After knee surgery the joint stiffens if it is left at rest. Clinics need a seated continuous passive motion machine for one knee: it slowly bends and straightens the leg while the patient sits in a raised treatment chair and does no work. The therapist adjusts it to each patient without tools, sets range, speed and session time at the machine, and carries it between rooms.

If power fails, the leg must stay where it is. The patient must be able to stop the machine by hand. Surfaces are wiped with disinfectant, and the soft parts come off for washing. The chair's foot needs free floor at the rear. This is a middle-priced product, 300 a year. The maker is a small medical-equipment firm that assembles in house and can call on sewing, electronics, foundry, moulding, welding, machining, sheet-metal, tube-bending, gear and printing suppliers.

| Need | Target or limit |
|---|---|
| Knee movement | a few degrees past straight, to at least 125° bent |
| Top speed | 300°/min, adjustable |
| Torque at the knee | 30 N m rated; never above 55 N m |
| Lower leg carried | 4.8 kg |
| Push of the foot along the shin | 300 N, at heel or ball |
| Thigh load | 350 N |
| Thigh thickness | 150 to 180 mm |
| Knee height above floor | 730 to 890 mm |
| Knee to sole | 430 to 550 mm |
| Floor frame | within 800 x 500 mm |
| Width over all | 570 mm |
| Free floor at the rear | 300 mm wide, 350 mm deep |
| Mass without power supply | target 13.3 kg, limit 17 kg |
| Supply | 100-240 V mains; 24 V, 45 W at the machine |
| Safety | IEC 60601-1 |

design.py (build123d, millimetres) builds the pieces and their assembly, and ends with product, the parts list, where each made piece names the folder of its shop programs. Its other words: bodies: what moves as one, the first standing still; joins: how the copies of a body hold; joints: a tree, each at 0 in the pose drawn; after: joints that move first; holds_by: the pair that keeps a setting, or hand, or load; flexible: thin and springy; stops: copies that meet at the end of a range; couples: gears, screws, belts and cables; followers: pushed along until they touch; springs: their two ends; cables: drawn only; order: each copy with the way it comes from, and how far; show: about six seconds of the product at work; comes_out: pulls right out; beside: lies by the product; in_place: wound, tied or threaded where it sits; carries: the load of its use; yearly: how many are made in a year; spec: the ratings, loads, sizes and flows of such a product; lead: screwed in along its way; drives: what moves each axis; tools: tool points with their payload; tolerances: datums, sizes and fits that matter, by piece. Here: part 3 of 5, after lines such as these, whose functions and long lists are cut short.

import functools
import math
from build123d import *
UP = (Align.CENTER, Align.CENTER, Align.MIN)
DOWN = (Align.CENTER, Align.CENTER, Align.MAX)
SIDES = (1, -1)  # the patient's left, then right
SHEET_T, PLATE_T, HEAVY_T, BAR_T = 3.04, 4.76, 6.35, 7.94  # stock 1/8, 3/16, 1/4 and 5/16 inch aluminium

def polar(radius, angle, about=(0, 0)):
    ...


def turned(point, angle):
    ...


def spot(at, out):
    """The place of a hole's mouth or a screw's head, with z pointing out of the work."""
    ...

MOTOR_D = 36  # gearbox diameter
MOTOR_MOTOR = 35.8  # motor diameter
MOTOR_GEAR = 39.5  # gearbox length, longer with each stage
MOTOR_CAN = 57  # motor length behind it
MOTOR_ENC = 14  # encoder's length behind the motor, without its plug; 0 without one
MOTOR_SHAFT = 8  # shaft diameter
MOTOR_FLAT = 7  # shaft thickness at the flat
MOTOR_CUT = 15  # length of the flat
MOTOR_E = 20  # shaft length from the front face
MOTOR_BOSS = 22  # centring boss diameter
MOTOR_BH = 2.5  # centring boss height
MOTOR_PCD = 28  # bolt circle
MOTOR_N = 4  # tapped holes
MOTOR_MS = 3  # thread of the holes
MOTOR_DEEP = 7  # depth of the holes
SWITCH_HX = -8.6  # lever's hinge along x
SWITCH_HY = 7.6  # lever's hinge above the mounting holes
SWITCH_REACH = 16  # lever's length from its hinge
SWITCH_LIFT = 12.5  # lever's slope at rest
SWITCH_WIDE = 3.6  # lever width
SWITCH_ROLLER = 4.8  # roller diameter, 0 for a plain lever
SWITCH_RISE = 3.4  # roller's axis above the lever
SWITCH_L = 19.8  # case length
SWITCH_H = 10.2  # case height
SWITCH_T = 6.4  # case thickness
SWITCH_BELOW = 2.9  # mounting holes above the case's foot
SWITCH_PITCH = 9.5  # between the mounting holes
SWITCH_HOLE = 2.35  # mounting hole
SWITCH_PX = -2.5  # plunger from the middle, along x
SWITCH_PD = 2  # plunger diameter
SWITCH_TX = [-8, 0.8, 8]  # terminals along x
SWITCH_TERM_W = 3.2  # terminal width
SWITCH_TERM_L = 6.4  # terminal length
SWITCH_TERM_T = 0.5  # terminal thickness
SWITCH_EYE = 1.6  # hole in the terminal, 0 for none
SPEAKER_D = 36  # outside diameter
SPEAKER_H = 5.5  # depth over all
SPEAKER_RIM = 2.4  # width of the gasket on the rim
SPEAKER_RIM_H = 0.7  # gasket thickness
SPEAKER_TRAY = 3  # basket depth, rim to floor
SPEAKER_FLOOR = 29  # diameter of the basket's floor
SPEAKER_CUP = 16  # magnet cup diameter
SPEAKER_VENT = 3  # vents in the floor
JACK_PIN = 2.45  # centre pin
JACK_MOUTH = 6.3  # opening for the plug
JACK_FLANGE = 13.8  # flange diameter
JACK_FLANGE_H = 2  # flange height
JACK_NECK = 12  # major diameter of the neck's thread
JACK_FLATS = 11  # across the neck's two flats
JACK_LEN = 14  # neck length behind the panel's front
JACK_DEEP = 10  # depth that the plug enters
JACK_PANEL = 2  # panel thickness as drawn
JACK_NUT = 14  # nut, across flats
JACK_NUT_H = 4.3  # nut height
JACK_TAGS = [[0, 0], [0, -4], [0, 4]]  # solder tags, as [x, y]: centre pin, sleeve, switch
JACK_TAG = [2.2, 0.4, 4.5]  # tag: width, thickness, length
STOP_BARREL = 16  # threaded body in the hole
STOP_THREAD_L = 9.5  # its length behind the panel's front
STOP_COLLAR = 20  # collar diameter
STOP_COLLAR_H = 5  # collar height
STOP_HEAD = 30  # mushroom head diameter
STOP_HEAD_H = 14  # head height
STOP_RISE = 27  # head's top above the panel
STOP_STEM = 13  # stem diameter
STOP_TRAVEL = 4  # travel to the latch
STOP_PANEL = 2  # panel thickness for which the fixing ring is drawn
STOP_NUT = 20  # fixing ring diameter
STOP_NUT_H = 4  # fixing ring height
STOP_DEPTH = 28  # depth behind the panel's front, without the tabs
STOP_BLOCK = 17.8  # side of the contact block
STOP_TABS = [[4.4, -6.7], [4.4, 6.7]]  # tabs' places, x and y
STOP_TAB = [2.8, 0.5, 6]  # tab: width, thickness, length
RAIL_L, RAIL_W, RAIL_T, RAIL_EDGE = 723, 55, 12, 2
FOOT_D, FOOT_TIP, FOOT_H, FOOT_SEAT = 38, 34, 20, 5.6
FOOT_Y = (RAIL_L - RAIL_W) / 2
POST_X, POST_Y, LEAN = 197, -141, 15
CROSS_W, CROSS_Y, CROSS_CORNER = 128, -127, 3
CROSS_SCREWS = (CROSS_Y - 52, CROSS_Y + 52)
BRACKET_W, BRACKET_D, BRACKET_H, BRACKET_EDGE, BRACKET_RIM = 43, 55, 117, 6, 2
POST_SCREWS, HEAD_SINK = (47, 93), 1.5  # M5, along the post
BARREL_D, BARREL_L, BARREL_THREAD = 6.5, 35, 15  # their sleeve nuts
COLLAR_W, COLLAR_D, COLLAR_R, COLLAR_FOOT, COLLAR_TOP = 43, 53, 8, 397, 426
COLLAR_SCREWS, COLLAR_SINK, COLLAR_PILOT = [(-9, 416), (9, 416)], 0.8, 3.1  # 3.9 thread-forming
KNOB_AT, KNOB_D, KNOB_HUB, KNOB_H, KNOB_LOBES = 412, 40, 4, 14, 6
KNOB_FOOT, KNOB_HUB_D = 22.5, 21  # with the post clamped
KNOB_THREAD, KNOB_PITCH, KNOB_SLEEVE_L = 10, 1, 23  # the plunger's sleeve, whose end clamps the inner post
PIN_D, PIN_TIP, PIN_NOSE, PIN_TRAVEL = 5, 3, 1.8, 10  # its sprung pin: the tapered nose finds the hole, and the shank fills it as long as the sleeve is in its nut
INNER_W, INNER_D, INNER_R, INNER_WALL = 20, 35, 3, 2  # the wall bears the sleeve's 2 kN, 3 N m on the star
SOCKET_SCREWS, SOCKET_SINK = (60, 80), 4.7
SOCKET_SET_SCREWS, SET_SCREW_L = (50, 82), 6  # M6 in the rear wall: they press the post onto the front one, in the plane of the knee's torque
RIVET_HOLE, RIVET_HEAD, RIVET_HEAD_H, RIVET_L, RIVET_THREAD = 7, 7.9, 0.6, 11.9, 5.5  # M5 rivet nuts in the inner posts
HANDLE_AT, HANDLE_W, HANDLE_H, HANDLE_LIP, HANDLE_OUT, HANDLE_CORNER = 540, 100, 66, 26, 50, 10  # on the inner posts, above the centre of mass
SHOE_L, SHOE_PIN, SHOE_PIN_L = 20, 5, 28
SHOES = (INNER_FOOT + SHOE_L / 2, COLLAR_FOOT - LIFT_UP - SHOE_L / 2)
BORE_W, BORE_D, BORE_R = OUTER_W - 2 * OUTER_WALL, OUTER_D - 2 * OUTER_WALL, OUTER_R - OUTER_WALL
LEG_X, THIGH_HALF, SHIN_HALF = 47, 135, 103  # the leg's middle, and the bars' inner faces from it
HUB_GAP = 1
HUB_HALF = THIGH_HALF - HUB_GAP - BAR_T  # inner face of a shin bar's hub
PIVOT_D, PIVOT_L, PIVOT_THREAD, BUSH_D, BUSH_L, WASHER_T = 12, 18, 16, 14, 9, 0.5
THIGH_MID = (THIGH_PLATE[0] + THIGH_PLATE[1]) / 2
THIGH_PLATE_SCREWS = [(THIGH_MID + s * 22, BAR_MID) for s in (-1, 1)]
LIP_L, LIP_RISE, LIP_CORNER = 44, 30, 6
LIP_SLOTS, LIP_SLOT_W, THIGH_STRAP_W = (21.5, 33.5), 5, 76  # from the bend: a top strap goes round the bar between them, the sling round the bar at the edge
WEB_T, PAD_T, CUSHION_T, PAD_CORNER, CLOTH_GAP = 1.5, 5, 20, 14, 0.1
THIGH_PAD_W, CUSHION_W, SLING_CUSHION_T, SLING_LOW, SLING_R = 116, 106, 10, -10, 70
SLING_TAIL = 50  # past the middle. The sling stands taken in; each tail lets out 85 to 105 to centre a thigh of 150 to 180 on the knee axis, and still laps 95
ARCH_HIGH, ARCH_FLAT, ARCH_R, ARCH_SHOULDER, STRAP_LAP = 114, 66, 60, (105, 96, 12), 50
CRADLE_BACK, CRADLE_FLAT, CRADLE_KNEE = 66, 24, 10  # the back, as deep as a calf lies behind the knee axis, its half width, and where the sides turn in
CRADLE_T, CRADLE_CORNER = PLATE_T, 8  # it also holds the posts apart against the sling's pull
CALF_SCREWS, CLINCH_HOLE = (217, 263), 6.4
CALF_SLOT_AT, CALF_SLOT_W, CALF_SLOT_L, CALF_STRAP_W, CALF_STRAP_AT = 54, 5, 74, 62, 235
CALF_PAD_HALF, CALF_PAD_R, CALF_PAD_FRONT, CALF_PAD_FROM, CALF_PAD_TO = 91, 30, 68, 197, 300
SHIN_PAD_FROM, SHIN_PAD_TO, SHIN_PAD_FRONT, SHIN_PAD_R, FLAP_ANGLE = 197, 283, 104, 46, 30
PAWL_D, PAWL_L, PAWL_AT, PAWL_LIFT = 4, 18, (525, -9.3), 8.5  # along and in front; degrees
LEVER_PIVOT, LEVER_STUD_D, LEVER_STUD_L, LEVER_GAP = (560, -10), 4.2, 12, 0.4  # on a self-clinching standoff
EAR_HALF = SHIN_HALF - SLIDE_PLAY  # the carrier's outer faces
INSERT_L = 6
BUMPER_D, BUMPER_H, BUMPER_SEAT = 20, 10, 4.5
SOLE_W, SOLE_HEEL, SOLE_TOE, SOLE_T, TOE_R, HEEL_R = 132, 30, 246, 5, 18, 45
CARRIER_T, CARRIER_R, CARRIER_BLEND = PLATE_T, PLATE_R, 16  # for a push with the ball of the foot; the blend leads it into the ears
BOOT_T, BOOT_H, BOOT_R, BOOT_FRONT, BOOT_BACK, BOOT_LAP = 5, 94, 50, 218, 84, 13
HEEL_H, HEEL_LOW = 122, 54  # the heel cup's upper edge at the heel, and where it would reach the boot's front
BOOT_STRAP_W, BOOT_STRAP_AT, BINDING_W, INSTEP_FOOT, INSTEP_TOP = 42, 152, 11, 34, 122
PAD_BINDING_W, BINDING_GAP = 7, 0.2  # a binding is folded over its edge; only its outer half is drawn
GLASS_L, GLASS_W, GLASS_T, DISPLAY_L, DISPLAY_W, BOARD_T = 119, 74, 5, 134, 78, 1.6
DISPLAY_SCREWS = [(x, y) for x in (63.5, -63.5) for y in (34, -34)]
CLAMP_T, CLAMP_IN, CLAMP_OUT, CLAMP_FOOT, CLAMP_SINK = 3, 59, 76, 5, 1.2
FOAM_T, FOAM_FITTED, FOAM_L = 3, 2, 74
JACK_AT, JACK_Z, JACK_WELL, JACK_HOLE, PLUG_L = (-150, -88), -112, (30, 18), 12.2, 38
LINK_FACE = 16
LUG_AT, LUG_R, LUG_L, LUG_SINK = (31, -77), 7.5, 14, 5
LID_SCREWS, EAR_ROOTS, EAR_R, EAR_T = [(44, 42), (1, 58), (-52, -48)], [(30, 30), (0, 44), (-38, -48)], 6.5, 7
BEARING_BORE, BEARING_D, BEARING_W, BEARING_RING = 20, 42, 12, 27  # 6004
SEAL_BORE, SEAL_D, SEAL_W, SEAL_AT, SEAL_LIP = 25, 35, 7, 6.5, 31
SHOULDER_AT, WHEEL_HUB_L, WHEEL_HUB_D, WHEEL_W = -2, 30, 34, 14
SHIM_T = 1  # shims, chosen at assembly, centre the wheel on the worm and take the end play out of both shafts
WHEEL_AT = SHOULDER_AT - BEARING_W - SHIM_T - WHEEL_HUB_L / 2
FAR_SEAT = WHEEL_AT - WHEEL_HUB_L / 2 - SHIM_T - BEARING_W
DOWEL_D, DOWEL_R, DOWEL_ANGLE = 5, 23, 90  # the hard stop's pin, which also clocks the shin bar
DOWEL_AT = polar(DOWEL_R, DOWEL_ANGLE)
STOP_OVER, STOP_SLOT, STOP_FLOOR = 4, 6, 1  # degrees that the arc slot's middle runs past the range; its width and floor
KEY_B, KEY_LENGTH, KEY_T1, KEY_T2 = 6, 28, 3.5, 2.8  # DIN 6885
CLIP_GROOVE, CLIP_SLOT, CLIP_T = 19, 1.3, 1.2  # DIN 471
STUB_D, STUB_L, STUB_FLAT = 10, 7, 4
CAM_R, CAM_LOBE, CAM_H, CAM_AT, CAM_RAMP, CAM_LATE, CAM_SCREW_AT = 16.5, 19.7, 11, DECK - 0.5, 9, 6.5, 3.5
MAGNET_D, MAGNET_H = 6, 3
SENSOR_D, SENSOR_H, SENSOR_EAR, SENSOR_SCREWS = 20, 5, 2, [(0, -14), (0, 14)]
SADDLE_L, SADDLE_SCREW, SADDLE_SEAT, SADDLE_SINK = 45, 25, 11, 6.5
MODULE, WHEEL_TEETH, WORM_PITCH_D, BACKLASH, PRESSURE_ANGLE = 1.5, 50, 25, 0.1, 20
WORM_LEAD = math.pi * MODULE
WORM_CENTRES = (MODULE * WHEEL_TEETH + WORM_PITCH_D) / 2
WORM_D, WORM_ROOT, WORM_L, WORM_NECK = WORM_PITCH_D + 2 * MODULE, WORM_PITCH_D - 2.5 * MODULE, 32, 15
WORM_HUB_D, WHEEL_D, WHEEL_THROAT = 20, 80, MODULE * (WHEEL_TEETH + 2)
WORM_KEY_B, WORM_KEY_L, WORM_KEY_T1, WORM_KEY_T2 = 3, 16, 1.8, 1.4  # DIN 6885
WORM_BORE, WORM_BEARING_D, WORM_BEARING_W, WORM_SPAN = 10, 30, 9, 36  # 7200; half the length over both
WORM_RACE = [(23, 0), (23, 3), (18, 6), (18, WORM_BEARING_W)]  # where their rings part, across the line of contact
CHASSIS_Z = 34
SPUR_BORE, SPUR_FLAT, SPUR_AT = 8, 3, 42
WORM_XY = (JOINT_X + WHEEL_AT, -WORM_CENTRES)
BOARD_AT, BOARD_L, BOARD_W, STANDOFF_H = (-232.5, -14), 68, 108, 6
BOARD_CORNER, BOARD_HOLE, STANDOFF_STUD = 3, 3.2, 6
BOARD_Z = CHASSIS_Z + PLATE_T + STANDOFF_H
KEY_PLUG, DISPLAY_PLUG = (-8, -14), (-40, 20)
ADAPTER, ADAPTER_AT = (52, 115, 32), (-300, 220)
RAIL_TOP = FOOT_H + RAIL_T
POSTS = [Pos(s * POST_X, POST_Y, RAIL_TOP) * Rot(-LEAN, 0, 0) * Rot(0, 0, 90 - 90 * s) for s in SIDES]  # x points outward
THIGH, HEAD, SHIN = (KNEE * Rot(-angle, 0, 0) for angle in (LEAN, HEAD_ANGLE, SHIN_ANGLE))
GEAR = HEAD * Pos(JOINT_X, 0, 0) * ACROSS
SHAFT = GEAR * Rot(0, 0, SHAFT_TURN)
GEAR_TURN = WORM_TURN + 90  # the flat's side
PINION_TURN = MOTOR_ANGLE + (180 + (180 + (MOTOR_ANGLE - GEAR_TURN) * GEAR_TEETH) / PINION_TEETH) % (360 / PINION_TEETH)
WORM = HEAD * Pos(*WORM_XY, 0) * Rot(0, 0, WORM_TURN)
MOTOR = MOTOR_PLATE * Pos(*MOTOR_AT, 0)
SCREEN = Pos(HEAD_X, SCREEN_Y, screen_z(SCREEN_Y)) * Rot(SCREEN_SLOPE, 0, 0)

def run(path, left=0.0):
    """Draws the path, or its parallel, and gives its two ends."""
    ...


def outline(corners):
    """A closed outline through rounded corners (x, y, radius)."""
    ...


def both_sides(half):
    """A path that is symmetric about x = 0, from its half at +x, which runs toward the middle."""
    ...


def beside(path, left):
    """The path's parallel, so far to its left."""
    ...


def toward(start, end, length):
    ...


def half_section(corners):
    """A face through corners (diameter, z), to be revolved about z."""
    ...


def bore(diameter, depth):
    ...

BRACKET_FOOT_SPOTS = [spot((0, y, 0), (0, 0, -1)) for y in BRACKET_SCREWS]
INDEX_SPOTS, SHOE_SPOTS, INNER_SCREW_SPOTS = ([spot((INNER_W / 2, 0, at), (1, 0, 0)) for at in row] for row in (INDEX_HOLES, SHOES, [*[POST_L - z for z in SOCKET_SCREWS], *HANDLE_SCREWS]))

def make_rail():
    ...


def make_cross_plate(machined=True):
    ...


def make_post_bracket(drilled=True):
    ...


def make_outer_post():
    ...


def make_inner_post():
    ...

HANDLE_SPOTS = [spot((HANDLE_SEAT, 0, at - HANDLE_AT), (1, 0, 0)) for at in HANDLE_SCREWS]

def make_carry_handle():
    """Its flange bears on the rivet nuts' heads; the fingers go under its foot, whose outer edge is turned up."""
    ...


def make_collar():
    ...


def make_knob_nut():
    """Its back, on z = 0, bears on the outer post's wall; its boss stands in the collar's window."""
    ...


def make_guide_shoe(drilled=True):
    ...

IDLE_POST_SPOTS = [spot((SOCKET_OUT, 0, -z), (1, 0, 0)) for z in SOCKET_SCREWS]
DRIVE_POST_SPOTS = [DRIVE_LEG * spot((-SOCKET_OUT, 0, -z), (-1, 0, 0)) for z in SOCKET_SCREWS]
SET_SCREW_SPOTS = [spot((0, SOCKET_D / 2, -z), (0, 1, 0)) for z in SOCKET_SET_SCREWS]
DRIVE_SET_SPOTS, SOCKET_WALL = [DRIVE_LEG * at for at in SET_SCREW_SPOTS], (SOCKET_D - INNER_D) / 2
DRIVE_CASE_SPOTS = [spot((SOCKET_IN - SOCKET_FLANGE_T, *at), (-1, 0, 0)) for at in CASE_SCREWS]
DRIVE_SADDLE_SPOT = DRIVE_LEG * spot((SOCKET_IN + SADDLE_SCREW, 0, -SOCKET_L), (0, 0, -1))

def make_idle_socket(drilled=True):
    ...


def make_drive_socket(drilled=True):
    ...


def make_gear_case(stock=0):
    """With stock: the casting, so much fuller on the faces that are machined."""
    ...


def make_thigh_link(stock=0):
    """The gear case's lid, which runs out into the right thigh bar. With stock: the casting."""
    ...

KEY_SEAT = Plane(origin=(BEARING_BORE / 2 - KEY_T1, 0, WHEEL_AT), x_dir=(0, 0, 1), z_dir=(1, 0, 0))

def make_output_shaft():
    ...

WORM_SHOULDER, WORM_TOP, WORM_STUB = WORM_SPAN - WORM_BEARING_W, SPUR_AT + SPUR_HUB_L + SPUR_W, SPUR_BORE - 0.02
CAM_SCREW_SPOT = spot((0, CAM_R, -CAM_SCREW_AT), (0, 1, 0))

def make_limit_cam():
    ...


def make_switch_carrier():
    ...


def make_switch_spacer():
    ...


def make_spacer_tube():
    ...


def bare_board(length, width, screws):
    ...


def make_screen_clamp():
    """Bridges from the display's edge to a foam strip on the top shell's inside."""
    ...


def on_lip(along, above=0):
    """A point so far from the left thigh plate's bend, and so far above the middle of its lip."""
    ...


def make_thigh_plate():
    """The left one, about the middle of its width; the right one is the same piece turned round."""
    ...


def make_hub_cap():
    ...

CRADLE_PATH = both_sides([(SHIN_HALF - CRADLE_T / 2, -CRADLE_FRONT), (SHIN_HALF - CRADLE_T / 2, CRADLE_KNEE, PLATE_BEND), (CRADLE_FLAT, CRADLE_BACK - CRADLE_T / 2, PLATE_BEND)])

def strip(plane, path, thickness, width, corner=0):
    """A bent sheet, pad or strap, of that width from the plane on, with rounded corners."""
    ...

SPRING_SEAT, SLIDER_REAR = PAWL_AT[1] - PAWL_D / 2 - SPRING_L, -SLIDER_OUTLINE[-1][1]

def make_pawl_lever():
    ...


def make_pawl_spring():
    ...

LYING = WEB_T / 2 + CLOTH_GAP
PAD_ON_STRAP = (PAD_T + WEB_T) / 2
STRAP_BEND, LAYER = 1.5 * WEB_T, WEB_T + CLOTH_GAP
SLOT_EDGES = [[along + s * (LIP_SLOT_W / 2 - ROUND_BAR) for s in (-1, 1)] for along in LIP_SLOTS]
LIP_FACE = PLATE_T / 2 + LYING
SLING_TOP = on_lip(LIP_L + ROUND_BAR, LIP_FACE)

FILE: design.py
SLING_HALF = [(*SLING_TOP, STRAP_BEND), (SLING_TOP[0] - (SLING_TOP[1] - SLING_LOW) * math.tan(math.radians(LIP_RISE)), SLING_LOW, SLING_R)]
ARCH = [ARCH_SHOULDER, (ARCH_FLAT, ARCH_HIGH, ARCH_R)]


def sling_half(layers):
    """From the tail's end, which lies so many layers under the sling, up through the slot, over the edge bar and down to the bottom."""
    tail = beside([toward(*SLING_HALF, 25), *both_sides(SLING_HALF)[1:3], toward(*both_sides(SLING_HALF)[2:], SLING_TAIL)], layers * LAYER)
    return [*tail[:0:-1], (*tail[0], 2 * STRAP_BEND), *[(*on_lip(SLOT_EDGES[1][1], s * LIP_FACE), STRAP_BEND) for s in (-1, 1)], *SLING_HALF]


def top_strap(layers):
    """From its folded end, round the left plate's middle bar and over the thigh, where it lies so many layers up."""
    arch = [(*on_lip(SLOT_EDGES[1][0], 2 * LIP_FACE), 2 * STRAP_BEND), ARCH_SHOULDER, (ARCH_FLAT, ARCH_HIGH + layers * LAYER, ARCH_R), (-STRAP_LAP, ARCH_HIGH + layers * LAYER)]
    tail = beside([*arch[:-1], (STRAP_LAP + 1, arch[-1][1])], -LAYER)
    return [*tail[:0:-1], (*on_lip(SLOT_EDGES[0][1], 2 * LIP_FACE), 2 * STRAP_BEND), *[(*on_lip(at, -LIP_FACE), STRAP_BEND) for at in (SLOT_EDGES[0][1], SLOT_EDGES[1][0])], *arch]


mirrored = lambda path: [(-x, *rest) for x, *rest in path]
CALF_IN = SHIN_HALF - CRADLE_T - LYING
CALF_OUT, CALF_HAIRPIN = SHIN_HALF + LYING, (CRADLE_T + 2 * LYING) / 2
CALF_FRONT, CALF_R, CALF_TURN = SHIN_PAD_FRONT + PAD_ON_STRAP, SHIN_PAD_R + PAD_ON_STRAP, WEB_T - CALF_SLOT_AT
CALF_LINING = beside(CRADLE_PATH, (CRADLE_T + PAD_T) / 2)[2]
CALF_SLOPE = (CRADLE_PATH[2][1] - CRADLE_KNEE) / (CRADLE_PATH[1][0] - CRADLE_FLAT)
FLAP_REACH = SHIN_PAD_R * math.tan(math.radians(FLAP_ANGLE / 2))
FLAP_CORNER = (CALF_IN - CALF_R + FLAP_REACH, -SHIN_PAD_FRONT)
SOLE_TOP = CARRIER_T + SOLE_T
SOLE_OUTLINE = [(SOLE_W / 2, SOLE_HEEL, HEEL_R), (SOLE_W / 2, -SOLE_TOE, TOE_R)]
BOOT_HALF = (SOLE_W - BOOT_T) / 2
OUTER_FLAP = [(BOOT_HALF, SOLE_TOP), (BOOT_HALF, BOOT_H, BOOT_R), (-BOOT_LAP, BOOT_H)]
INNER_FLAP = [(-BOOT_HALF, SOLE_TOP), (-BOOT_HALF, BOOT_H - BOOT_T, BOOT_R), (BOOT_LAP, BOOT_H - BOOT_T)]
BOOT_OVER = beside(both_sides(OUTER_FLAP[:2]), -(BOOT_T + WEB_T) / 2)
HEEL_PATH = both_sides([(BOOT_HALF, -BOOT_BACK), (BOOT_HALF, SOLE_HEEL - BOOT_T / 2, HEEL_R - BOOT_T / 2)])
HEEL_EDGE = [(SOLE_HEEL + WEB_T, HEEL_H), (-BOOT_FRONT, HEEL_LOW)]
HEEL_OUTSIDE = beside(HEEL_PATH, -(BOOT_T + WEB_T) / 2)
SOLE_RIM = beside(both_sides([(BINDING_GAP / 2, SOLE_HEEL), *SOLE_OUTLINE]), WEB_T / 2)
SHIN_PAD_PATH = both_sides([polar(FLAP_REACH + PAD_CORNER + 1, FLAP_ANGLE, FLAP_CORNER), (*FLAP_CORNER, SHIN_PAD_R)])

SHIN_PAD_FACE = beside(SHIN_PAD_PATH, PAD_ON_STRAP)
centred = lambda middle, width: Plane.XZ.offset(-middle - width / 2)
SOFT = {
    "sling_strap": (centred(THIGH_MID, THIGH_STRAP_W), [*sling_half(1), *mirrored(sling_half(2))[::-1]], WEB_T, THIGH_STRAP_W, 8),
    "thigh_strap": (centred(THIGH_MID, THIGH_STRAP_W), mirrored(top_strap(0)), WEB_T, THIGH_STRAP_W, 8),
    "closing_strap": (centred(THIGH_MID, THIGH_STRAP_W), top_strap(1), WEB_T, THIGH_STRAP_W, 8),
    "sling_pad": (centred(THIGH_MID, THIGH_PAD_W), beside(both_sides([toward(*SLING_HALF, 7), SLING_HALF[1]]), -PAD_ON_STRAP), PAD_T, THIGH_PAD_W, PAD_CORNER),
    "sling_cushion": (centred(THIGH_MID, CUSHION_W), beside(both_sides([toward(*SLING_HALF, 14), SLING_HALF[1]]), -PAD_ON_STRAP - (PAD_T + SLING_CUSHION_T) / 2),
                      SLING_CUSHION_T, CUSHION_W, PAD_CORNER),
    "thigh_pad": (centred(THIGH_MID, THIGH_PAD_W), beside(both_sides([toward(*ARCH, 9), ARCH[1]]), PAD_ON_STRAP), PAD_T, THIGH_PAD_W, PAD_CORNER),
    "thigh_cushion": (centred(THIGH_MID, CUSHION_W), beside(both_sides([toward(*ARCH, 13), ARCH[1]]), PAD_ON_STRAP + (PAD_T + CUSHION_T) / 2),
                      CUSHION_T, CUSHION_W, PAD_CORNER),
    "calf_pad": (Plane.XY.offset(-CALF_PAD_TO),
                 both_sides([(CALF_PAD_HALF, -CALF_PAD_FRONT), (CALF_PAD_HALF, CALF_LINING[1] - (CALF_PAD_HALF - CALF_LINING[0]) * CALF_SLOPE, CALF_PAD_R),
                             (*CALF_LINING[:2], CALF_PAD_R)]),
                 PAD_T, CALF_PAD_TO - CALF_PAD_FROM, PAD_CORNER),
    "shin_pad": (Plane.XY.offset(-SHIN_PAD_TO), SHIN_PAD_PATH, PAD_T, SHIN_PAD_TO - SHIN_PAD_FROM, PAD_CORNER),
    "calf_strap": (Plane.XY.offset(-CALF_STRAP_AT - CALF_STRAP_W / 2),
                   both_sides([(STRAP_LAP / 2, -CALF_FRONT - WEB_T - CLOTH_GAP), (CALF_OUT, -CALF_FRONT - WEB_T - CLOTH_GAP, CALF_R), (CALF_OUT, CALF_TURN, CALF_HAIRPIN),
                               (CALF_IN, CALF_TURN, CALF_HAIRPIN), (CALF_IN, -CALF_FRONT, CALF_R)]), WEB_T, CALF_STRAP_W, 8),
    "outer_flap": (Plane.XZ.offset(BOOT_BACK), OUTER_FLAP, BOOT_T, BOOT_FRONT - BOOT_BACK, 0),
    "inner_flap": (Plane.XZ.offset(BOOT_BACK), INNER_FLAP, BOOT_T, BOOT_FRONT - BOOT_BACK, 0),
    "boot_binding": (Plane.XZ.offset(BOOT_FRONT - BINDING_W), beside(OUTER_FLAP, -(BOOT_T + WEB_T) / 2), WEB_T, BINDING_W, 0),
    "sole_binding": (Plane.XY.offset(CARRIER_T), SOLE_RIM, WEB_T, SOLE_T, 0),
    "foot_strap": (centred(-BOOT_STRAP_AT, BOOT_STRAP_W), BOOT_OVER, WEB_T, BOOT_STRAP_W, 0),
}


def make_sling_strap():
    return strip(*SOFT["sling_strap"])


def make_thigh_strap():
    return strip(*SOFT["thigh_strap"])


def make_closing_strap():
    return strip(*SOFT["closing_strap"])


def make_sling_pad():
    return strip(*SOFT["sling_pad"])


def make_sling_cushion():
    return strip(*SOFT["sling_cushion"])


def make_thigh_pad():
    return strip(*SOFT["thigh_pad"])


def make_thigh_cushion():
    return strip(*SOFT["thigh_cushion"])


def make_calf_pad():
    return strip(*SOFT["calf_pad"])


def make_shin_pad():
    return strip(*SOFT["shin_pad"])


def make_calf_strap():
    return strip(*SOFT["calf_strap"])


def make_outer_flap():
    return strip(*SOFT["outer_flap"])


def make_inner_flap():
    return strip(*SOFT["inner_flap"])


def make_boot_binding():
    return strip(*SOFT["boot_binding"])


def make_sole_binding():
    return strip(*SOFT["sole_binding"])


def make_pad_binding():
    """Along the shin pad's edge, which lies on z = 0."""
    with BuildPart() as binding:
        add(strip(Plane.XY, SHIN_PAD_FACE, WEB_T, 3 * PAD_CORNER, PAD_CORNER))
        split(bisect_by=Plane.XY.offset(PAD_BINDING_W), keep=Keep.BOTTOM)
    return binding.part


def make_foot_strap():
    return strip(*SOFT["foot_strap"])


def cut_aslant(plane, path, thickness, side_view):
    """Cloth that follows the path, cut to an outline as seen from the side."""
    with BuildLine() as middle:
        run(path)
    with BuildPart() as reach:
        extrude(Plane.YZ * outline([(*corner, 0) for corner in side_view]), amount=SOLE_W, both=True)
    with BuildPart() as cloth:
        for edge in (plane * middle.line).edges():
            thicken((Face.extrude(edge, plane.z_dir * SOLE_TOE) & reach.part).face(), thickness / 2, both=True)
    return cloth.part


def make_heel_cup():
    return cut_aslant(Plane.XY, HEEL_PATH, BOOT_T, [(-SOLE_TOE, SOLE_TOP), (HEEL_EDGE[0][0], SOLE_TOP), *HEEL_EDGE])


def make_heel_binding():
    return cut_aslant(Plane.XY, HEEL_OUTSIDE, WEB_T, [*[(y, z - BINDING_W) for y, z in reversed(HEEL_EDGE)], *HEEL_EDGE])


def make_instep_strap():
    half, top = BOOT_STRAP_W / 2, BOOT_OVER[1][1] + 1
    return cut_aslant(Plane.XZ, BOOT_OVER, WEB_T, [(-INSTEP_FOOT - half, 0), (-INSTEP_FOOT + half, 0), (-INSTEP_TOP + half, top), (-INSTEP_TOP - half, top)])


def make_sole_pad():
    with BuildPart() as sole:
        extrude(outline(both_sides(SOLE_OUTLINE)), amount=SOLE_T, dir=(0, 0, 1))
    return sole.part


# ---------------------------------------------------------------- bought parts
@functools.cache
def screw(size, length, head_d, head_h, key, edge):
    with BuildPart() as part:
        Cylinder(head_d / 2, head_h, align=UP)
        fillet(part.edges().sort_by(Axis.Z)[-1], edge)
        Cylinder(size / 2, length, align=DOWN)
        with BuildSketch(Plane.XY.offset(head_h)):
            RegularPolygon(key / 2, 6, major_radius=False)
        extrude(amount=-0.6 * head_h, mode=Mode.SUBTRACT)
    return part.part


def make_button_screw(size, length):
    """ISO 7380"""
    head_d, key = {3: (5.7, 2), 4: (7.6, 2.5), 5: (9.5, 3), 6: (10.5, 4), 8: (14, 5)}[size]
    return screw(size, length, head_d, 0.55 * size, key, 0.45 * size)


def make_cap_screw(size, length):
    """ISO 4762"""
    head_d, key = {2: (3.8, 1.5), 3: (5.5, 2.5), 4: (7, 3), 5: (8.5, 4), 6: (10, 5)}[size]
    return screw(size, length, head_d, size, key, 0.1 * size)


def make_pan_screw(size, length):
    """ISO 7045, and thread-forming screws"""
    head_d, head_h = {2.9: (5.5, 2.4), 3: (5.6, 2.4), 3.5: (6.6, 2.9), 3.9: (7.4, 3.2)}[size]
    return screw(size, length, head_d, head_h, 0.7 * size, 1.2)


@functools.cache
def make_countersunk_screw(size, length):
    """ISO 10642"""
    with BuildPart() as part:
        Cone(size / 2, 1.12 * size, 0.62 * size, align=DOWN)
        Cylinder(size / 2, length, align=DOWN)
        with BuildSketch():
            RegularPolygon(size / 3, 6, major_radius=False)
        extrude(amount=-0.4 * size, mode=Mode.SUBTRACT)
    return part.part


@functools.cache
def make_ring(outside, inside, length, align=UP):
    """Pins, set screws, magnets, studs, washers, shims, inserts and bearing rings."""
    with BuildPart() as part:
        Cylinder(outside / 2, length, align=align)
        if inside:
            Cylinder(inside / 2, length, align=align, mode=Mode.SUBTRACT)
    return part.part


def revolved(corners):
    with BuildPart() as part:
        revolve(half_section(corners), Axis.Z)
    return part.part


def make_hex(across_flats, inside, height):
    with BuildPart() as part:
        with BuildSketch():
            RegularPolygon(across_flats / 2, 6, major_radius=False)
            Circle(inside / 2, mode=Mode.SUBTRACT)
        extrude(amount=height)
    return part.part


def make_sleeve_nut():
    with BuildPart() as nut:
        add(screw(BARREL_D, BARREL_L, 10, 2.75, 3, 2.25))
        with Locations(spot((0, 0, -BARREL_L), (0, 0, -1))):
            bore(5, BARREL_THREAD)
    return nut.part


def make_rivet_nut():
    """Drawn before its neck is folded."""
    return revolved([(5.6, RIVET_HEAD_H), (RIVET_HEAD, RIVET_HEAD_H), (RIVET_HEAD, 0), (RIVET_HOLE - 0.1, 0), (RIVET_HOLE - 0.1, -RIVET_L), (5, -RIVET_L),
                     (5, RIVET_THREAD - RIVET_L), (5.6, RIVET_THREAD - RIVET_L)])


def make_foam_strip():
    with BuildPart() as foam:
        Box(CLAMP_FOOT, FOAM_L, FOAM_T, align=(Align.MAX, Align.CENTER, Align.MIN))
    return foam.part


def make_rubber_foot():
    return revolved([(6.4, 0), (FOOT_D, 0), (FOOT_TIP, 1 - FOOT_H), (FOOT_TIP - 2, -FOOT_H), (13, -FOOT_H), (13, -FOOT_SEAT), (6.4, -FOOT_SEAT)])


def make_bumper():
    return revolved([(4.3, 0), (BUMPER_D, 0), (BUMPER_D, BUMPER_H - 0.5), (BUMPER_D - 1, BUMPER_H), (9, BUMPER_H), (9, BUMPER_SEAT), (4.3, BUMPER_SEAT)])


def make_knob_sleeve():
    """Its clamping end lies on z = 0."""
    return revolved([(PIN_D + 0.04, 0), (KNOB_THREAD - 1.2, 0), (KNOB_THREAD, 0.5), (KNOB_THREAD, KNOB_SLEEVE_L), (PIN_D + 0.04, KNOB_SLEEVE_L)])


def make_knob():
    """Star and pin, in the sleeve's frame; the spring between them and the dogs that turn the sleeve are inside."""
    foot = KNOB_FOOT - INNER_W / 2
    with BuildPart() as knob:
        with BuildSketch(Plane.XY.offset(foot + KNOB_HUB)) as star:
            Circle(KNOB_D / 2)
            with PolarLocations(0.66 * KNOB_D, KNOB_LOBES):
                Circle(KNOB_D / 4, mode=Mode.SUBTRACT)
            fillet(star.vertices(), 2.5)
        extrude(amount=KNOB_H - KNOB_HUB)
        fillet(knob.edges().group_by(Axis.Z)[-1], 2)
        with Locations((0, 0, foot)):
            Cylinder(KNOB_HUB_D / 2, KNOB_HUB, align=UP)
        Cylinder(KNOB_THREAD / 2 + 0.1, KNOB_SLEEVE_L, align=UP, mode=Mode.SUBTRACT)
        revolve(half_section([(0, -PIN_TRAVEL), (PIN_TIP, -PIN_TRAVEL), (PIN_D, PIN_NOSE - PIN_TRAVEL), (PIN_D, KNOB_SLEEVE_L), (0, KNOB_SLEEVE_L)]), Axis.Z)
    return knob.part


def make_clinch_nut():
    return revolved([(5, -0.9), (CLINCH_HOLE, -0.9), (CLINCH_HOLE, 0), (8.7, 0), (8.7, 2), (5, 2)])


def make_standoff():
    with BuildPart() as standoff:
        add(make_hex(5.5, 3, STANDOFF_H))
        with Locations((0, 0, 1)):
            Cylinder(3 / 2, STANDOFF_STUD + 1, align=DOWN)
    return standoff.part


def make_pivot_screw():
    with BuildPart() as pivot:
        add(screw(PIVOT_D - 0.03, PIVOT_L, 18, 4, 6, 0.5))  # shoulder f9
        Cylinder(10 / 2, PIVOT_L + PIVOT_THREAD, align=DOWN)
    return pivot.part


def make_bush():
    return revolved([(PIVOT_D + 0.04, HUB_GAP), (20, HUB_GAP), (20, 0), (BUSH_D, 0), (BUSH_D, HUB_GAP - BUSH_L), (PIVOT_D + 0.04, HUB_GAP - BUSH_L)])


def make_shaft_seal():
    return revolved([(SEAL_D, 0), (SEAL_BORE + 2, 0), (SEAL_BORE, -5), (SEAL_BORE + 1.5, -6), (SEAL_BORE + 4, -6), (SEAL_BORE + 4, -2),
                     (SEAL_D - 3, -2), (SEAL_D - 3, -SEAL_W), (SEAL_D, -SEAL_W)])


def make_worm_bearing_inner():
    return revolved([(WORM_BORE, WORM_BEARING_W), (WORM_BORE, 0), *WORM_RACE])


def make_worm_bearing_outer():
    return revolved([(WORM_BEARING_D, WORM_BEARING_W), (WORM_BEARING_D, 0), *[(d + 0.1, z) for d, z in WORM_RACE]])


def worm_gap(diameter):
    """The width of the worm's groove at that diameter."""
    return WORM_LEAD / 2 + BACKLASH + (diameter - WORM_PITCH_D) * math.tan(math.radians(PRESSURE_ANGLE))


def make_worm():
    hole, end = WORM_BORE + 0.02, WORM_L / 2
    with BuildPart() as groove:
        with BuildLine():
            Helix(WORM_LEAD, WORM_LEAD, WORM_PITCH_D / 2)
        sweep(half_section([(d, s * worm_gap(d) / 2) for d, s in ((WORM_ROOT, -1), (WORM_D + 1, -1), (WORM_D + 1, 1), (WORM_ROOT, 1))]), is_frenet=True)
    with BuildPart() as worm:
        revolve(half_section([(hole, WORM_SHOULDER), (WORM_HUB_D, WORM_SHOULDER), (WORM_HUB_D, end), (WORM_D, end - 2), (WORM_D, 2 - end), (WORM_HUB_D, -end),
                              (hole + 1, -end), (hole, 0.5 - end)]), Axis.Z)
        Box(WORM_KEY_B, WORM_BORE / 2 + WORM_KEY_T2, 2 * WORM_SPAN, align=(Align.CENTER, Align.MIN, Align.CENTER), mode=Mode.SUBTRACT)
        for turn in range(-4, 4):
            add(Pos(0, 0, turn * WORM_LEAD) * groove.part, mode=Mode.SUBTRACT, clean=False)
    return worm.part


def wheel_gap(z):
    """The gap on +x that a hob like the worm leaves at that height, as the wheel rolls on its thread."""
    pitch = MODULE * WHEEL_TEETH / 2

    def thread_flank(x, side):
        reach = WORM_CENTRES - x
        return side * ((WORM_LEAD - worm_gap(2 * math.hypot(reach, z))) / 2 + BACKLASH) + WORM_LEAD * math.atan2(z, reach) / math.tau

    def contact(x, side):
        y = (pitch - x) * 0.01 / (thread_flank(x + 0.01, side) - thread_flank(x, side))
        return turned((x, y), math.degrees((thread_flank(x, side) - y) / pitch))

    root, tip = (WORM_CENTRES - math.sqrt((WORM_CENTRES - radius) ** 2 - z ** 2) for radius in (pitch - 1.25 * MODULE, WHEEL_THROAT / 2))
    tip = min(tip, WHEEL_D / 2)
    left, right = ([contact(x, side) for x in (root, (root + tip) / 2, tip)] for side in SIDES)
    with BuildSketch(Plane.XY.offset(z)) as gap:
        with BuildLine():
            for flank in (left, right):
                ThreePointArc(*flank)
            Line(left[0], right[0])
            Polyline(left[-1], (WHEEL_D / 2 + 2, left[-1][1]), (WHEEL_D / 2 + 2, right[-1][1]), right[-1])
        make_face()
    return gap.sketch


def make_worm_wheel():
    hole, end = BEARING_BORE + 0.03, WHEEL_HUB_L / 2
    side = [(hole, end - 0.5), (hole + 1, end), (WHEEL_HUB_D, end), (WHEEL_HUB_D, WHEEL_W / 2), (WHEEL_D, WHEEL_W / 2)]
    with BuildPart() as gap:
        loft([wheel_gap(k * (WHEEL_W + 0.4) / 4) for k in range(-2, 3)])
    with BuildPart() as wheel:
        revolve(half_section([*side, *[(d, -z) for d, z in reversed(side)]]), Axis.Z)
        Torus(WORM_CENTRES, WORM_CENTRES - WHEEL_THROAT / 2, mode=Mode.SUBTRACT)
        Box(BEARING_BORE / 2 + KEY_T2, KEY_B, WHEEL_HUB_L, align=(Align.MIN, Align.CENTER, Align.CENTER), mode=Mode.SUBTRACT)
        with PolarLocations(0, WHEEL_TEETH, 180 / WHEEL_TEETH):
            add(gap.part, mode=Mode.SUBTRACT, clean=False)
    return wheel.part


def make_parallel_key(width, length):
    with BuildPart() as key:
        with BuildSketch():
            SlotOverall(length, width)
        extrude(amount=width)
    return key.part


def make_circlip():
    with BuildPart() as clip:
        with BuildSketch():
            with Locations((0, 0.4)):
                Circle(CLIP_GROOVE / 2 + 2.2)
            with Locations([(s * 3.8, -CLIP_GROOVE / 2 - 1.3) for s in SIDES]):
                Circle(2.2)
                Circle(1, mode=Mode.SUBTRACT)
            Circle(CLIP_GROOVE / 2, mode=Mode.SUBTRACT)
            Rectangle(3.6, CLIP_GROOVE, align=(Align.CENTER, Align.MAX), mode=Mode.SUBTRACT)
        extrude(amount=CLIP_T)
    return clip.part


def make_motor_gearbox():
    with BuildPart() as box:
        with Locations((0, 0, -MOTOR_GEAR / 2)):
            Cylinder(MOTOR_D / 2, MOTOR_GEAR)
        chamfer(box.edges(), 0.4)
        with BuildSketch(Plane.XY.offset(-MOTOR_DEEP - 1), Plane.XY.offset(2 - MOTOR_GEAR)):
            Circle(MOTOR_D / 2)
            Circle(MOTOR_D / 2 - 0.4, mode=Mode.SUBTRACT)
        extrude(amount=0.5, mode=Mode.SUBTRACT)  # joints of front cover, ring gear and motor flange
        with Locations((0, 0, MOTOR_BH / 2)):
            Cylinder(MOTOR_BOSS / 2, MOTOR_BH)
        with PolarLocations(MOTOR_PCD / 2, MOTOR_N, 45):
            Cylinder(MOTOR_MS / 2, 2 * MOTOR_DEEP, mode=Mode.SUBTRACT)
        Cylinder(MOTOR_SHAFT / 2 + 0.1, 2 * MOTOR_DEEP, mode=Mode.SUBTRACT)
    return box.part


def make_motor_motor():
    end = -MOTOR_GEAR - MOTOR_CAN
    with BuildPart() as motor:
        with Locations((0, 0, end + MOTOR_CAN / 2)):
            Cylinder(MOTOR_MOTOR / 2, MOTOR_CAN)
        fillet(motor.edges().group_by(Axis.Z)[0], MOTOR_MOTOR * 0.03)
        with Locations((0, 0, end + MOTOR_CAN * 0.45)):
            Cylinder(MOTOR_MOTOR / 2 + 0.08, MOTOR_CAN * 0.6)  # flux ring rolled round the can
        if MOTOR_ENC:
            with Locations((0, 0, end - MOTOR_ENC / 2)):
                Cylinder(MOTOR_MOTOR * 0.45, MOTOR_ENC)  # encoder under its cap
            with Locations((0, -MOTOR_MOTOR * 0.2, end - MOTOR_ENC - 2)):
                Box(15, 5, 5)  # six-way plug
            with Locations((0, -MOTOR_MOTOR * 0.2, end - MOTOR_ENC - 3)):
                Box(13, 3.6, 4, mode=Mode.SUBTRACT)
        else:
            with Locations((0, 0, end - 1)):
                Cylinder(MOTOR_MOTOR * 0.16, 2)  # rear bearing
            with Locations((MOTOR_MOTOR * 0.33, 0, end - 2.5), (-MOTOR_MOTOR * 0.33, 0, end - 2.5)):
                Box(0.5, MOTOR_MOTOR * 0.09, 7)  # terminals
    return motor.part


def make_motor_shaft():
    with BuildPart() as shaft:
        with Locations((0, 0, (MOTOR_E - MOTOR_DEEP) / 2)):
            Cylinder(MOTOR_SHAFT / 2, MOTOR_E + MOTOR_DEEP)
        chamfer(shaft.edges().group_by(Axis.Z)[-1], 0.4)
        with Locations((MOTOR_FLAT, 0, MOTOR_E - MOTOR_CUT / 2)):
            Box(MOTOR_SHAFT, MOTOR_SHAFT, MOTOR_CUT, mode=Mode.SUBTRACT)  # the flat
    return shaft.part


def make_switch_case():
    top = SWITCH_H - SWITCH_BELOW
    with BuildPart() as case:
        with Locations((0, top - SWITCH_H / 2, SWITCH_T / 2)):
            Box(SWITCH_L, SWITCH_H, SWITCH_T)
        chamfer(case.edges().filter_by(Axis.Z), 0.4)
        with Locations((-SWITCH_PITCH / 2, 0, SWITCH_T / 2), (SWITCH_PITCH / 2, 0, SWITCH_T / 2)):
            Cylinder(SWITCH_HOLE / 2, SWITCH_T, mode=Mode.SUBTRACT)
        with Locations((SWITCH_PX, top - 1.4, SWITCH_T / 2)):
            Box(SWITCH_PD + 0.9, 2.8, SWITCH_PD + 0.1, mode=Mode.SUBTRACT)  # the plunger's guide
        with Locations((SWITCH_HX, SWITCH_HY, SWITCH_T / 2)):
            Cylinder(0.65, SWITCH_WIDE + 0.2, mode=Mode.SUBTRACT)  # groove for the lever's hinge
        with BuildSketch(Plane.XY.offset(SWITCH_T - 1.2)):
            with Locations((0, top - SWITCH_H / 2)):
                Rectangle(SWITCH_L, SWITCH_H)
                Rectangle(SWITCH_L - 0.4, SWITCH_H - 0.4, mode=Mode.SUBTRACT)
        extrude(amount=0.15, mode=Mode.SUBTRACT)  # joint of case and cover
    return case.part


def make_switch_lever():
    under = (SWITCH_PX - SWITCH_HX) * math.tan(math.radians(SWITCH_LIFT)) + SWITCH_HY  # the lever's height over the plunger
    foot = SWITCH_H - SWITCH_BELOW - 1
    with BuildPart() as lever:
        with Locations(Location((SWITCH_HX, SWITCH_HY, SWITCH_T / 2), (0, 0, SWITCH_LIFT))):
            Cylinder(0.6, SWITCH_WIDE)  # rolled end, the hinge
            with Locations((SWITCH_REACH / 2, 0, 0)):
                Box(SWITCH_REACH, 0.3, SWITCH_WIDE)
            if SWITCH_ROLLER:
                with Locations((SWITCH_REACH, SWITCH_RISE / 2 + 0.3, SWITCH_WIDE / 2 - 0.15), (SWITCH_REACH, SWITCH_RISE / 2 + 0.3, 0.15 - SWITCH_WIDE / 2)):
                    Box(2, SWITCH_RISE + 0.9, 0.3)  # ears
                with Locations((SWITCH_REACH, SWITCH_RISE, 0)):
                    Cylinder(SWITCH_ROLLER / 2, SWITCH_WIDE - 0.6)
                    Cylinder(0.6, SWITCH_WIDE + 0.4)
        with Locations(Location((SWITCH_PX, (under - 0.1 + foot) / 2, SWITCH_T / 2), (90, 0, 0))):
            Cylinder(SWITCH_PD / 2, under - 0.1 - foot)  # the plunger, which follows the lever
    return lever.part


def make_switch_terminals():
    with BuildPart() as tabs:
        with Locations(*[(x, -SWITCH_BELOW - SWITCH_TERM_L / 2, SWITCH_T / 2) for x in SWITCH_TX]):
            Box(SWITCH_TERM_T, SWITCH_TERM_L, SWITCH_TERM_W)
        if SWITCH_EYE:
            with Locations(*[Location((x, -SWITCH_BELOW - SWITCH_TERM_L + 2.2, SWITCH_T / 2), (0, 90, 0)) for x in SWITCH_TX]):
                Cylinder(SWITCH_EYE / 2, 2, mode=Mode.SUBTRACT)
    return tabs.part


def make_speaker_basket():
    a, b, g = SPEAKER_D / 2 - SPEAKER_RIM - 0.8, SPEAKER_FLOOR / 2, -SPEAKER_RIM_H
    with BuildPart() as basket:
        with BuildSketch(Plane.XZ):  # 0.5 mm sheet, pressed to a tray with a flat rim
            with BuildLine():
                Polyline((0, -SPEAKER_TRAY), (b, -SPEAKER_TRAY), (a, g), (SPEAKER_D / 2, g), (SPEAKER_D / 2, g - 0.5), (a + 0.5, g - 0.5),
                         (b + 0.4, -SPEAKER_TRAY - 0.5), (0, -SPEAKER_TRAY - 0.5), close=True)
            make_face()
        revolve(axis=Axis.Z)
        with PolarLocations((SPEAKER_CUP + SPEAKER_FLOOR) / 4, 6):
            Cylinder(SPEAKER_VENT / 2, 100, mode=Mode.SUBTRACT)
        with Locations((0, 0, -SPEAKER_H)):
            Cylinder(SPEAKER_CUP / 2, SPEAKER_H - SPEAKER_TRAY, align=(Align.CENTER, Align.CENTER, Align.MIN))  # the magnet in its cup
        fillet(basket.edges().group_by(Axis.Z)[0], 0.5)
    return basket.part


def make_speaker_cone():
    a, g, c = SPEAKER_D / 2 - SPEAKER_RIM, -SPEAKER_RIM_H, SPEAKER_CUP * 0.36
    roll, low = 0.07 * SPEAKER_D, -SPEAKER_TRAY + 0.6
    with BuildPart() as cone:
        with BuildSketch(Plane.XZ):  # rim, roll, cone and dome: one curve drawn twice, 0.25 mm apart
            with BuildLine():
                for up in (0, 0.25):
                    Line((a - 0.02, g + up), (a - 0.8, g + up))
                    ThreePointArc((a - 0.8, g + up), (a - 0.8 - roll / 2, g + up + 0.1 * roll), (a - 0.8 - roll, g + up))
                    Line((a - 0.8 - roll, g + up), (c, low + up))
                    ThreePointArc((c, low + up), (c / 2, low + up + 0.19 * c), (0, low + up + 0.25 * c))
                Line((a - 0.02, g), (a - 0.02, g + 0.25))
                Line((0, low + 0.25 * c), (0, low + 0.25 * c + 0.25))
            make_face()
        revolve(axis=Axis.Z)
    return cone.part


def make_speaker_gasket():
    with BuildPart() as gasket:
        Cylinder(SPEAKER_D / 2, SPEAKER_RIM_H, align=(Align.CENTER, Align.CENTER, Align.MAX))
        Cylinder(SPEAKER_D / 2 - SPEAKER_RIM, SPEAKER_RIM_H, align=(Align.CENTER, Align.CENTER, Align.MAX), mode=Mode.SUBTRACT)
    return gasket.part


def make_speaker_terminals():
    wide = (SPEAKER_FLOOR - SPEAKER_CUP) / 2 - 0.6
    with BuildPart() as terminals:
        with Locations((0, -(SPEAKER_FLOOR + SPEAKER_CUP) / 4, -SPEAKER_TRAY - 0.5)):
            Box(SPEAKER_CUP * 0.38, wide, 0.6, align=(Align.CENTER, Align.CENTER, Align.MAX))
        with Locations((-SPEAKER_CUP * 0.1, -(SPEAKER_FLOOR + SPEAKER_CUP) / 4, -SPEAKER_TRAY - 1.1), (SPEAKER_CUP * 0.1, -(SPEAKER_FLOOR + SPEAKER_CUP) / 4, -SPEAKER_TRAY - 1.1)):
            Cylinder(min(wide, SPEAKER_CUP * 0.2) * 0.4, 0.2, align=(Align.CENTER, Align.CENTER, Align.MAX))  # solder
    return terminals.part


def make_jack_body():
    with BuildPart() as body:
        Cylinder(JACK_NECK / 2, JACK_LEN, align=(Align.CENTER, Align.CENTER, Align.MAX))
        Box(JACK_NECK, JACK_FLATS, 2 * JACK_LEN, mode=Mode.INTERSECT)  # two flats keep it from turning
        Cylinder(JACK_FLANGE / 2, JACK_FLANGE_H, align=(Align.CENTER, Align.CENTER, Align.MIN))
        chamfer(body.edges().group_by(Axis.Z)[-1], 0.5)
        with Locations((0, 0, JACK_FLANGE_H)):
            Cylinder(JACK_MOUTH / 2, JACK_DEEP, align=(Align.CENTER, Align.CENTER, Align.MAX), mode=Mode.SUBTRACT)
    return body.part


def make_jack_metal():
    wide, thick, long = JACK_TAG
    with BuildPart() as metal:
        with Locations((0, 0, JACK_FLANGE_H - JACK_DEEP)):
            Cylinder(JACK_PIN / 2, JACK_DEEP - 1, align=(Align.CENTER, Align.CENTER, Align.MIN))
        fillet(metal.edges().group_by(Axis.Z)[-1], 0.3 * JACK_PIN)
        for x, y in JACK_TAGS:
            with Locations((x, y, -JACK_LEN - long / 2)):
                Box(wide, thick, long)
            with Locations(Location((x, y, -JACK_LEN - 0.65 * long), (90, 0, 0))):
                Cylinder(0.28 * wide, 2, mode=Mode.SUBTRACT)  # wire eye
    return metal.part


def make_jack_nut():
    with BuildPart() as nut:
        with BuildSketch(Plane.XY.offset(-JACK_PANEL)):
            RegularPolygon(JACK_NUT / 2, 6, major_radius=False, rotation=30)
            Circle(JACK_NECK / 2 + 0.02, mode=Mode.SUBTRACT)
        extrude(amount=-JACK_NUT_H)
    return nut.part


def make_angle_sensor():
    with BuildPart() as sensor:
        Cylinder(SENSOR_D / 2, SENSOR_H, align=UP)
        with BuildSketch():
            SlotCenterPoint((0, 0), SENSOR_SCREWS[0], 7)
            with Locations(SENSOR_SCREWS):
                Circle(BOARD_HOLE / 2, mode=Mode.SUBTRACT)
        extrude(amount=SENSOR_EAR)
    return sensor.part


def make_display():
    with BuildPart() as display:
        add(bare_board(DISPLAY_L, DISPLAY_W, DISPLAY_SCREWS))
        with Locations((0, 0, BOARD_T)):
            Box(GLASS_L, GLASS_W, GLASS_T, align=UP)
        Box(30, 30, 2, align=DOWN)  # its controller
        with Locations(DISPLAY_PLUG):  # its four-way plug
            Box(12, 6, 6, align=DOWN)
    return display.part


def make_stop_body():
    with BuildPart() as body:
        Cylinder(STOP_COLLAR / 2, STOP_COLLAR_H, align=UP)
        fillet(body.edges().group_by(Axis.Z)[-1], 1.2)
        Cylinder(STOP_BARREL / 2, STOP_THREAD_L, align=DOWN)
        with Locations((0, 0, STOP_COLLAR_H)):
            bore(STOP_STEM + 0.3, STOP_TRAVEL + 1)  # the head's stem slides here
    return body.part


def make_stop_button():
    with BuildPart() as button:
        with Locations((0, 0, STOP_RISE)):
            Cylinder(STOP_HEAD / 2, STOP_HEAD_H, align=DOWN)
        fillet(button.edges().group_by(Axis.Z)[-1], STOP_HEAD_H / 2)
        fillet(button.edges().group_by(Axis.Z)[0], 1.5)
        with Locations((0, 0, STOP_COLLAR_H - 0.8)):
            Cylinder(STOP_STEM / 2, STOP_HEAD_H, align=UP)
    return button.part


def make_stop_nut():
    with BuildPart() as nut:
        with BuildSketch(Plane.XY.offset(-STOP_PANEL)):
            Circle(STOP_NUT / 2)
            with PolarLocations(STOP_NUT / 2, 12):
                Circle(1, mode=Mode.SUBTRACT)
            Circle(STOP_BARREL / 2, mode=Mode.SUBTRACT)
        extrude(amount=-STOP_NUT_H)
    return nut.part


def make_stop_contacts():
    with BuildPart() as contacts:
        with BuildSketch(Plane.XY.offset(-STOP_THREAD_L)):  # the coupling on the body's end
            RectangleRounded(STOP_COLLAR, STOP_COLLAR, 2)
        extrude(amount=-6)
        with Locations((0, 0, -STOP_THREAD_L)):
            Box(STOP_BLOCK, STOP_BLOCK, STOP_DEPTH - STOP_THREAD_L, align=DOWN)
        with Locations([(*at, -STOP_DEPTH) for at in STOP_TABS]):
            Box(*STOP_TAB, align=DOWN)
    return contacts.part

def make_dc_plug():
    return revolved([(0, 0), (JACK_PIN, 0), (JACK_PIN, 0.5 - JACK_DEEP), (5.5, 0.5 - JACK_DEEP), (5.5, 0), (12, 0), (12, 14), (8, PLUG_L - 4), (7, PLUG_L), (0, PLUG_L)])


def make_adapter():
    with BuildPart() as adapter:
        Box(*ADAPTER, align=UP)
        fillet(adapter.edges(), 5)
    return adapter.part


# ---------------------------------------------------------------- places
POST_FEET = [Pos(s * POST_X, POST_Y, RAIL_TOP) for s in SIDES]
FEET = [Pos(s * POST_X, y, FOOT_H) for s in SIDES for y in (-FOOT_Y, FOOT_Y)]
UNDER, OUTWARD = Rot(180, 0, 0), Rot(0, 90, 0)
KNOBS = [place * Pos(INNER_W / 2, 0, KNOB_AT) * OUTWARD for place in POSTS]
IDLE, DRIVE = THIGH * Pos(POST_X, 0, 0), HEAD * Pos(-POST_X, 0, 0)
THIGH_MIDDLE, LEG = THIGH * Pos(LEG_X, 0, 0), SHIN * Pos(LEG_X, 0, 0)
THIGH_SCREW_SEATS = [THIGH_MIDDLE * spot((s * (THIGH_HALF - PLATE_T), *at), (-s, 0, 0)) for s in SIDES for at in THIGH_PLATE_SCREWS]
HUBS = [LEG * Plane(origin=(s * HUB_HALF, 0, 0), x_dir=(0, 1, 0), z_dir=(-s, 0, 0)).location for s in SIDES]  # z points toward the leg
BARS = lambda s, along, front, inset=0: LEG * spot((s * (SHIN_HALF - inset), -front, -along), (-s, 0, 0))
LEVER_INSET = SHIN_HALF - EAR_HALF + CARRIER_T + LEVER_GAP + HEAVY_T
SPRING_SEATS = [LEG * spot((s * (SHIN_HALF + BAR_T / 2), -SPRING_SEAT, -PAWL_AT[0]), (0, 1, 0)) for s in SIDES]
PINION = MOTOR * Pos(0, 0, SPUR_AT - CHASSIS_Z) * Rot(0, 0, PINION_TURN)
WORM_GEAR = HEAD * Pos(*WORM_XY, SPUR_AT) * Rot(0, 0, GEAR_TURN)
CAM = SHAFT * Pos(0, 0, CAM_AT)
JACK = HEAD * Pos(*JACK_AT, JACK_Z) * UNDER
MAIN_BOARD = HEAD * Pos(*BOARD_AT, BOARD_Z)
CLAMPS = [HEAD * SCREEN * Rot(0, 0, a) for a in (0, 180)]
OUTPUT_BEARINGS = [GEAR * Pos(0, 0, z) for z in (SHOULDER_AT - BEARING_W, FAR_SEAT)]
WORM_BEARINGS = [WORM * turn * Pos(0, 0, WORM_SHOULDER) for turn in (UNDER, Pos())]  # face to face
sunk = lambda depth: Pos(0, 0, -depth)

if __name__ == "__main__":
    rail, bracket, outer_post, inner_post, collar, shoe = make_rail(), make_post_bracket(), make_outer_post(), make_inner_post(), make_collar(), make_guide_shoe()
    thigh_plate, cap, lever, spring, tube, clamp = make_thigh_plate(), make_hub_cap(), make_pawl_lever(), make_pawl_spring(), make_spacer_tube(), make_screen_clamp()
    foot, knob, knob_sleeve, bumper, sleeve_nut = make_rubber_foot(), make_knob(), make_knob_sleeve(), make_bumper(), make_sleeve_nut()
    switch_carrier, switch_spacer, pad_binding, handle = make_switch_carrier(), make_switch_spacer(), make_pad_binding(), make_carry_handle()
    assembly = Compound(children=[
        *[Pos(s * POST_X, 0, FOOT_H) * rail for s in SIDES],  # Rail
        Pos(0, CROSS_Y, FOOT_H - PLATE_T) * make_cross_plate(),  # Cross plate-1
        *[Pos(s * POST_X, y, FOOT_H - PLATE_T) * UNDER * make_button_screw(6, 12) for s in SIDES for y in CROSS_SCREWS],  # Cross plate screw
        *[place * foot for place in FEET],  # Rubber foot
        *[place * sunk(FOOT_SEAT) * UNDER * make_button_screw(6, 12) for place in FEET],  # Foot screw
        *[place * bracket for place in POST_FEET],  # Post bracket
        *[place * sunk(RAIL_T) * at * make_button_screw(8, 25) for place in POST_FEET for at in BRACKET_FOOT_SPOTS],  # Bracket screw
        *[place * outer_post for place in POSTS],  # Outer post
        *[place * spot((BRACKET_W / 2 - HEAD_SINK, 0, at), (1, 0, 0)) * make_button_screw(5, 16) for place in POSTS for at in POST_SCREWS],  # Post screw
        *[place * spot((HEAD_SINK - BRACKET_W / 2, 0, at), (-1, 0, 0)) * sleeve_nut for place in POSTS for at in POST_SCREWS],  # Sleeve nut
        *[place * Pos(0, 0, COLLAR_FOOT) * collar for place in POSTS],  # Collar
        *[place * spot((COLLAR_SINK - COLLAR_W / 2, *at), (-1, 0, 0)) * make_pan_screw(3.9, 8) for place in POSTS for at in COLLAR_SCREWS],  # Collar screw
        *[place * Plane((BORE_W / 2, 0, KNOB_AT), x_dir=(0, 1, 0), z_dir=(-1, 0, 0)).location * make_knob_nut() for place in POSTS],  # Knob nut
        KNOBS[0] * knob_sleeve,  # Left knob sleeve-1
        KNOBS[0] * knob,  # Left post knob-1
        KNOBS[1] * knob_sleeve,  # Right knob sleeve-1
        KNOBS[1] * knob,  # Right post knob-1
        *[place * inner_post for place in POSTS],  # Inner post
        *[place * Pos(0, 0, at) * shoe for place in POSTS for at in SHOES],  # Guide shoe
        *[place * Pos(SHOE_PIN_L / 2, 0, at) * OUTWARD * make_ring(SHOE_PIN, SHOE_PIN - 2, SHOE_PIN_L, DOWN) for place in POSTS for at in SHOES],  # Shoe pin
        *[place * at * make_rivet_nut() for place in POSTS for at in INNER_SCREW_SPOTS],  # Rivet nut
        *[place * Pos(0, 0, HANDLE_AT) * handle for place in POSTS],  # Carry handle
        *[place * Pos(0, 0, HANDLE_AT) * at * make_button_screw(5, 16) for place in POSTS for at in HANDLE_SPOTS],  # Handle screw, thread lock
        IDLE * make_idle_socket(),  # Idle socket-1
        DRIVE * make_drive_socket(),  # Drive socket-1
        *[place * at * sunk(SOCKET_SINK) * make_cap_screw(5, 20) for place, spots in ((IDLE, IDLE_POST_SPOTS), (DRIVE, DRIVE_POST_SPOTS)) for at in spots],  # Socket screw, thread lock
        *[place * at * sunk(SOCKET_WALL - SET_SCREW_L) * make_ring(6, 0, SET_SCREW_L, DOWN) for place, spots in ((IDLE, SET_SCREW_SPOTS), (DRIVE, DRIVE_SET_SPOTS)) for at in spots],  # Socket set screw, thread lock

        GEAR * make_gear_case(),  # Gear case-1
        *[DRIVE * at * make_cap_screw(6, 20) for at in DRIVE_CASE_SPOTS],  # Case screw
        DRIVE * DRIVE_SADDLE_SPOT * sunk(SADDLE_SINK) * make_cap_screw(6, 16),  # Saddle screw, thread lock-1
        GEAR * make_thigh_link(),  # Thigh link-1
        *[GEAR * Pos(*at, -EAR_T) * UNDER * make_cap_screw(5, 16) for at in LID_SCREWS],  # Lid screw
        GEAR * Pos(*LUG_AT, LINK_FACE - LUG_SINK) * make_cap_screw(5, 20),  # Lug screw-1
        GEAR * Pos(0, 0, SEAL_AT) * make_shaft_seal(),  # Shaft seal-1
        *[place * make_ring(BEARING_D, BEARING_RING + 1.6, BEARING_W) for place in OUTPUT_BEARINGS],  # Output bearing outer ring
        *[place * make_ring(BEARING_RING, BEARING_BORE, BEARING_W) for place in OUTPUT_BEARINGS],  # Output bearing inner ring
        SHAFT * make_output_shaft(),  # Output shaft-1
        SHAFT * KEY_SEAT.location * make_parallel_key(KEY_B, KEY_LENGTH),  # Wheel key-1
        *[GEAR * Pos(0, 0, z) * make_ring(28, BEARING_BORE + 0.06, SHIM_T) for z in (WHEEL_AT + WHEEL_HUB_L / 2, FAR_SEAT + BEARING_W)],  # Output shim
        SHAFT * Pos(0, 0, WHEEL_AT) * make_worm_wheel(),  # Worm wheel-1
        SHAFT * Pos(0, 0, FAR_SEAT - CLIP_T) * make_circlip(),  # Circlip-1
        SHAFT * Pos(*DOWEL_AT, STOP_FLOOR + 1) * make_ring(DOWEL_D, 0, 20),  # Stop pin-1
        CAM * make_limit_cam(),  # Limit cam-1
        CAM * CAM_SCREW_SPOT * sunk(1) * make_ring(4, 3, INSERT_L, DOWN),  # Cam insert-1
        CAM * CAM_SCREW_SPOT * sunk(CAM_R - STUB_D / 2 - 10) * make_ring(3, 0, 10, DOWN),  # Cam screw, thread lock-1
        CAM * sunk(CAM_H) * make_ring(MAGNET_D, 0, MAGNET_H),  # Sensor magnet-1
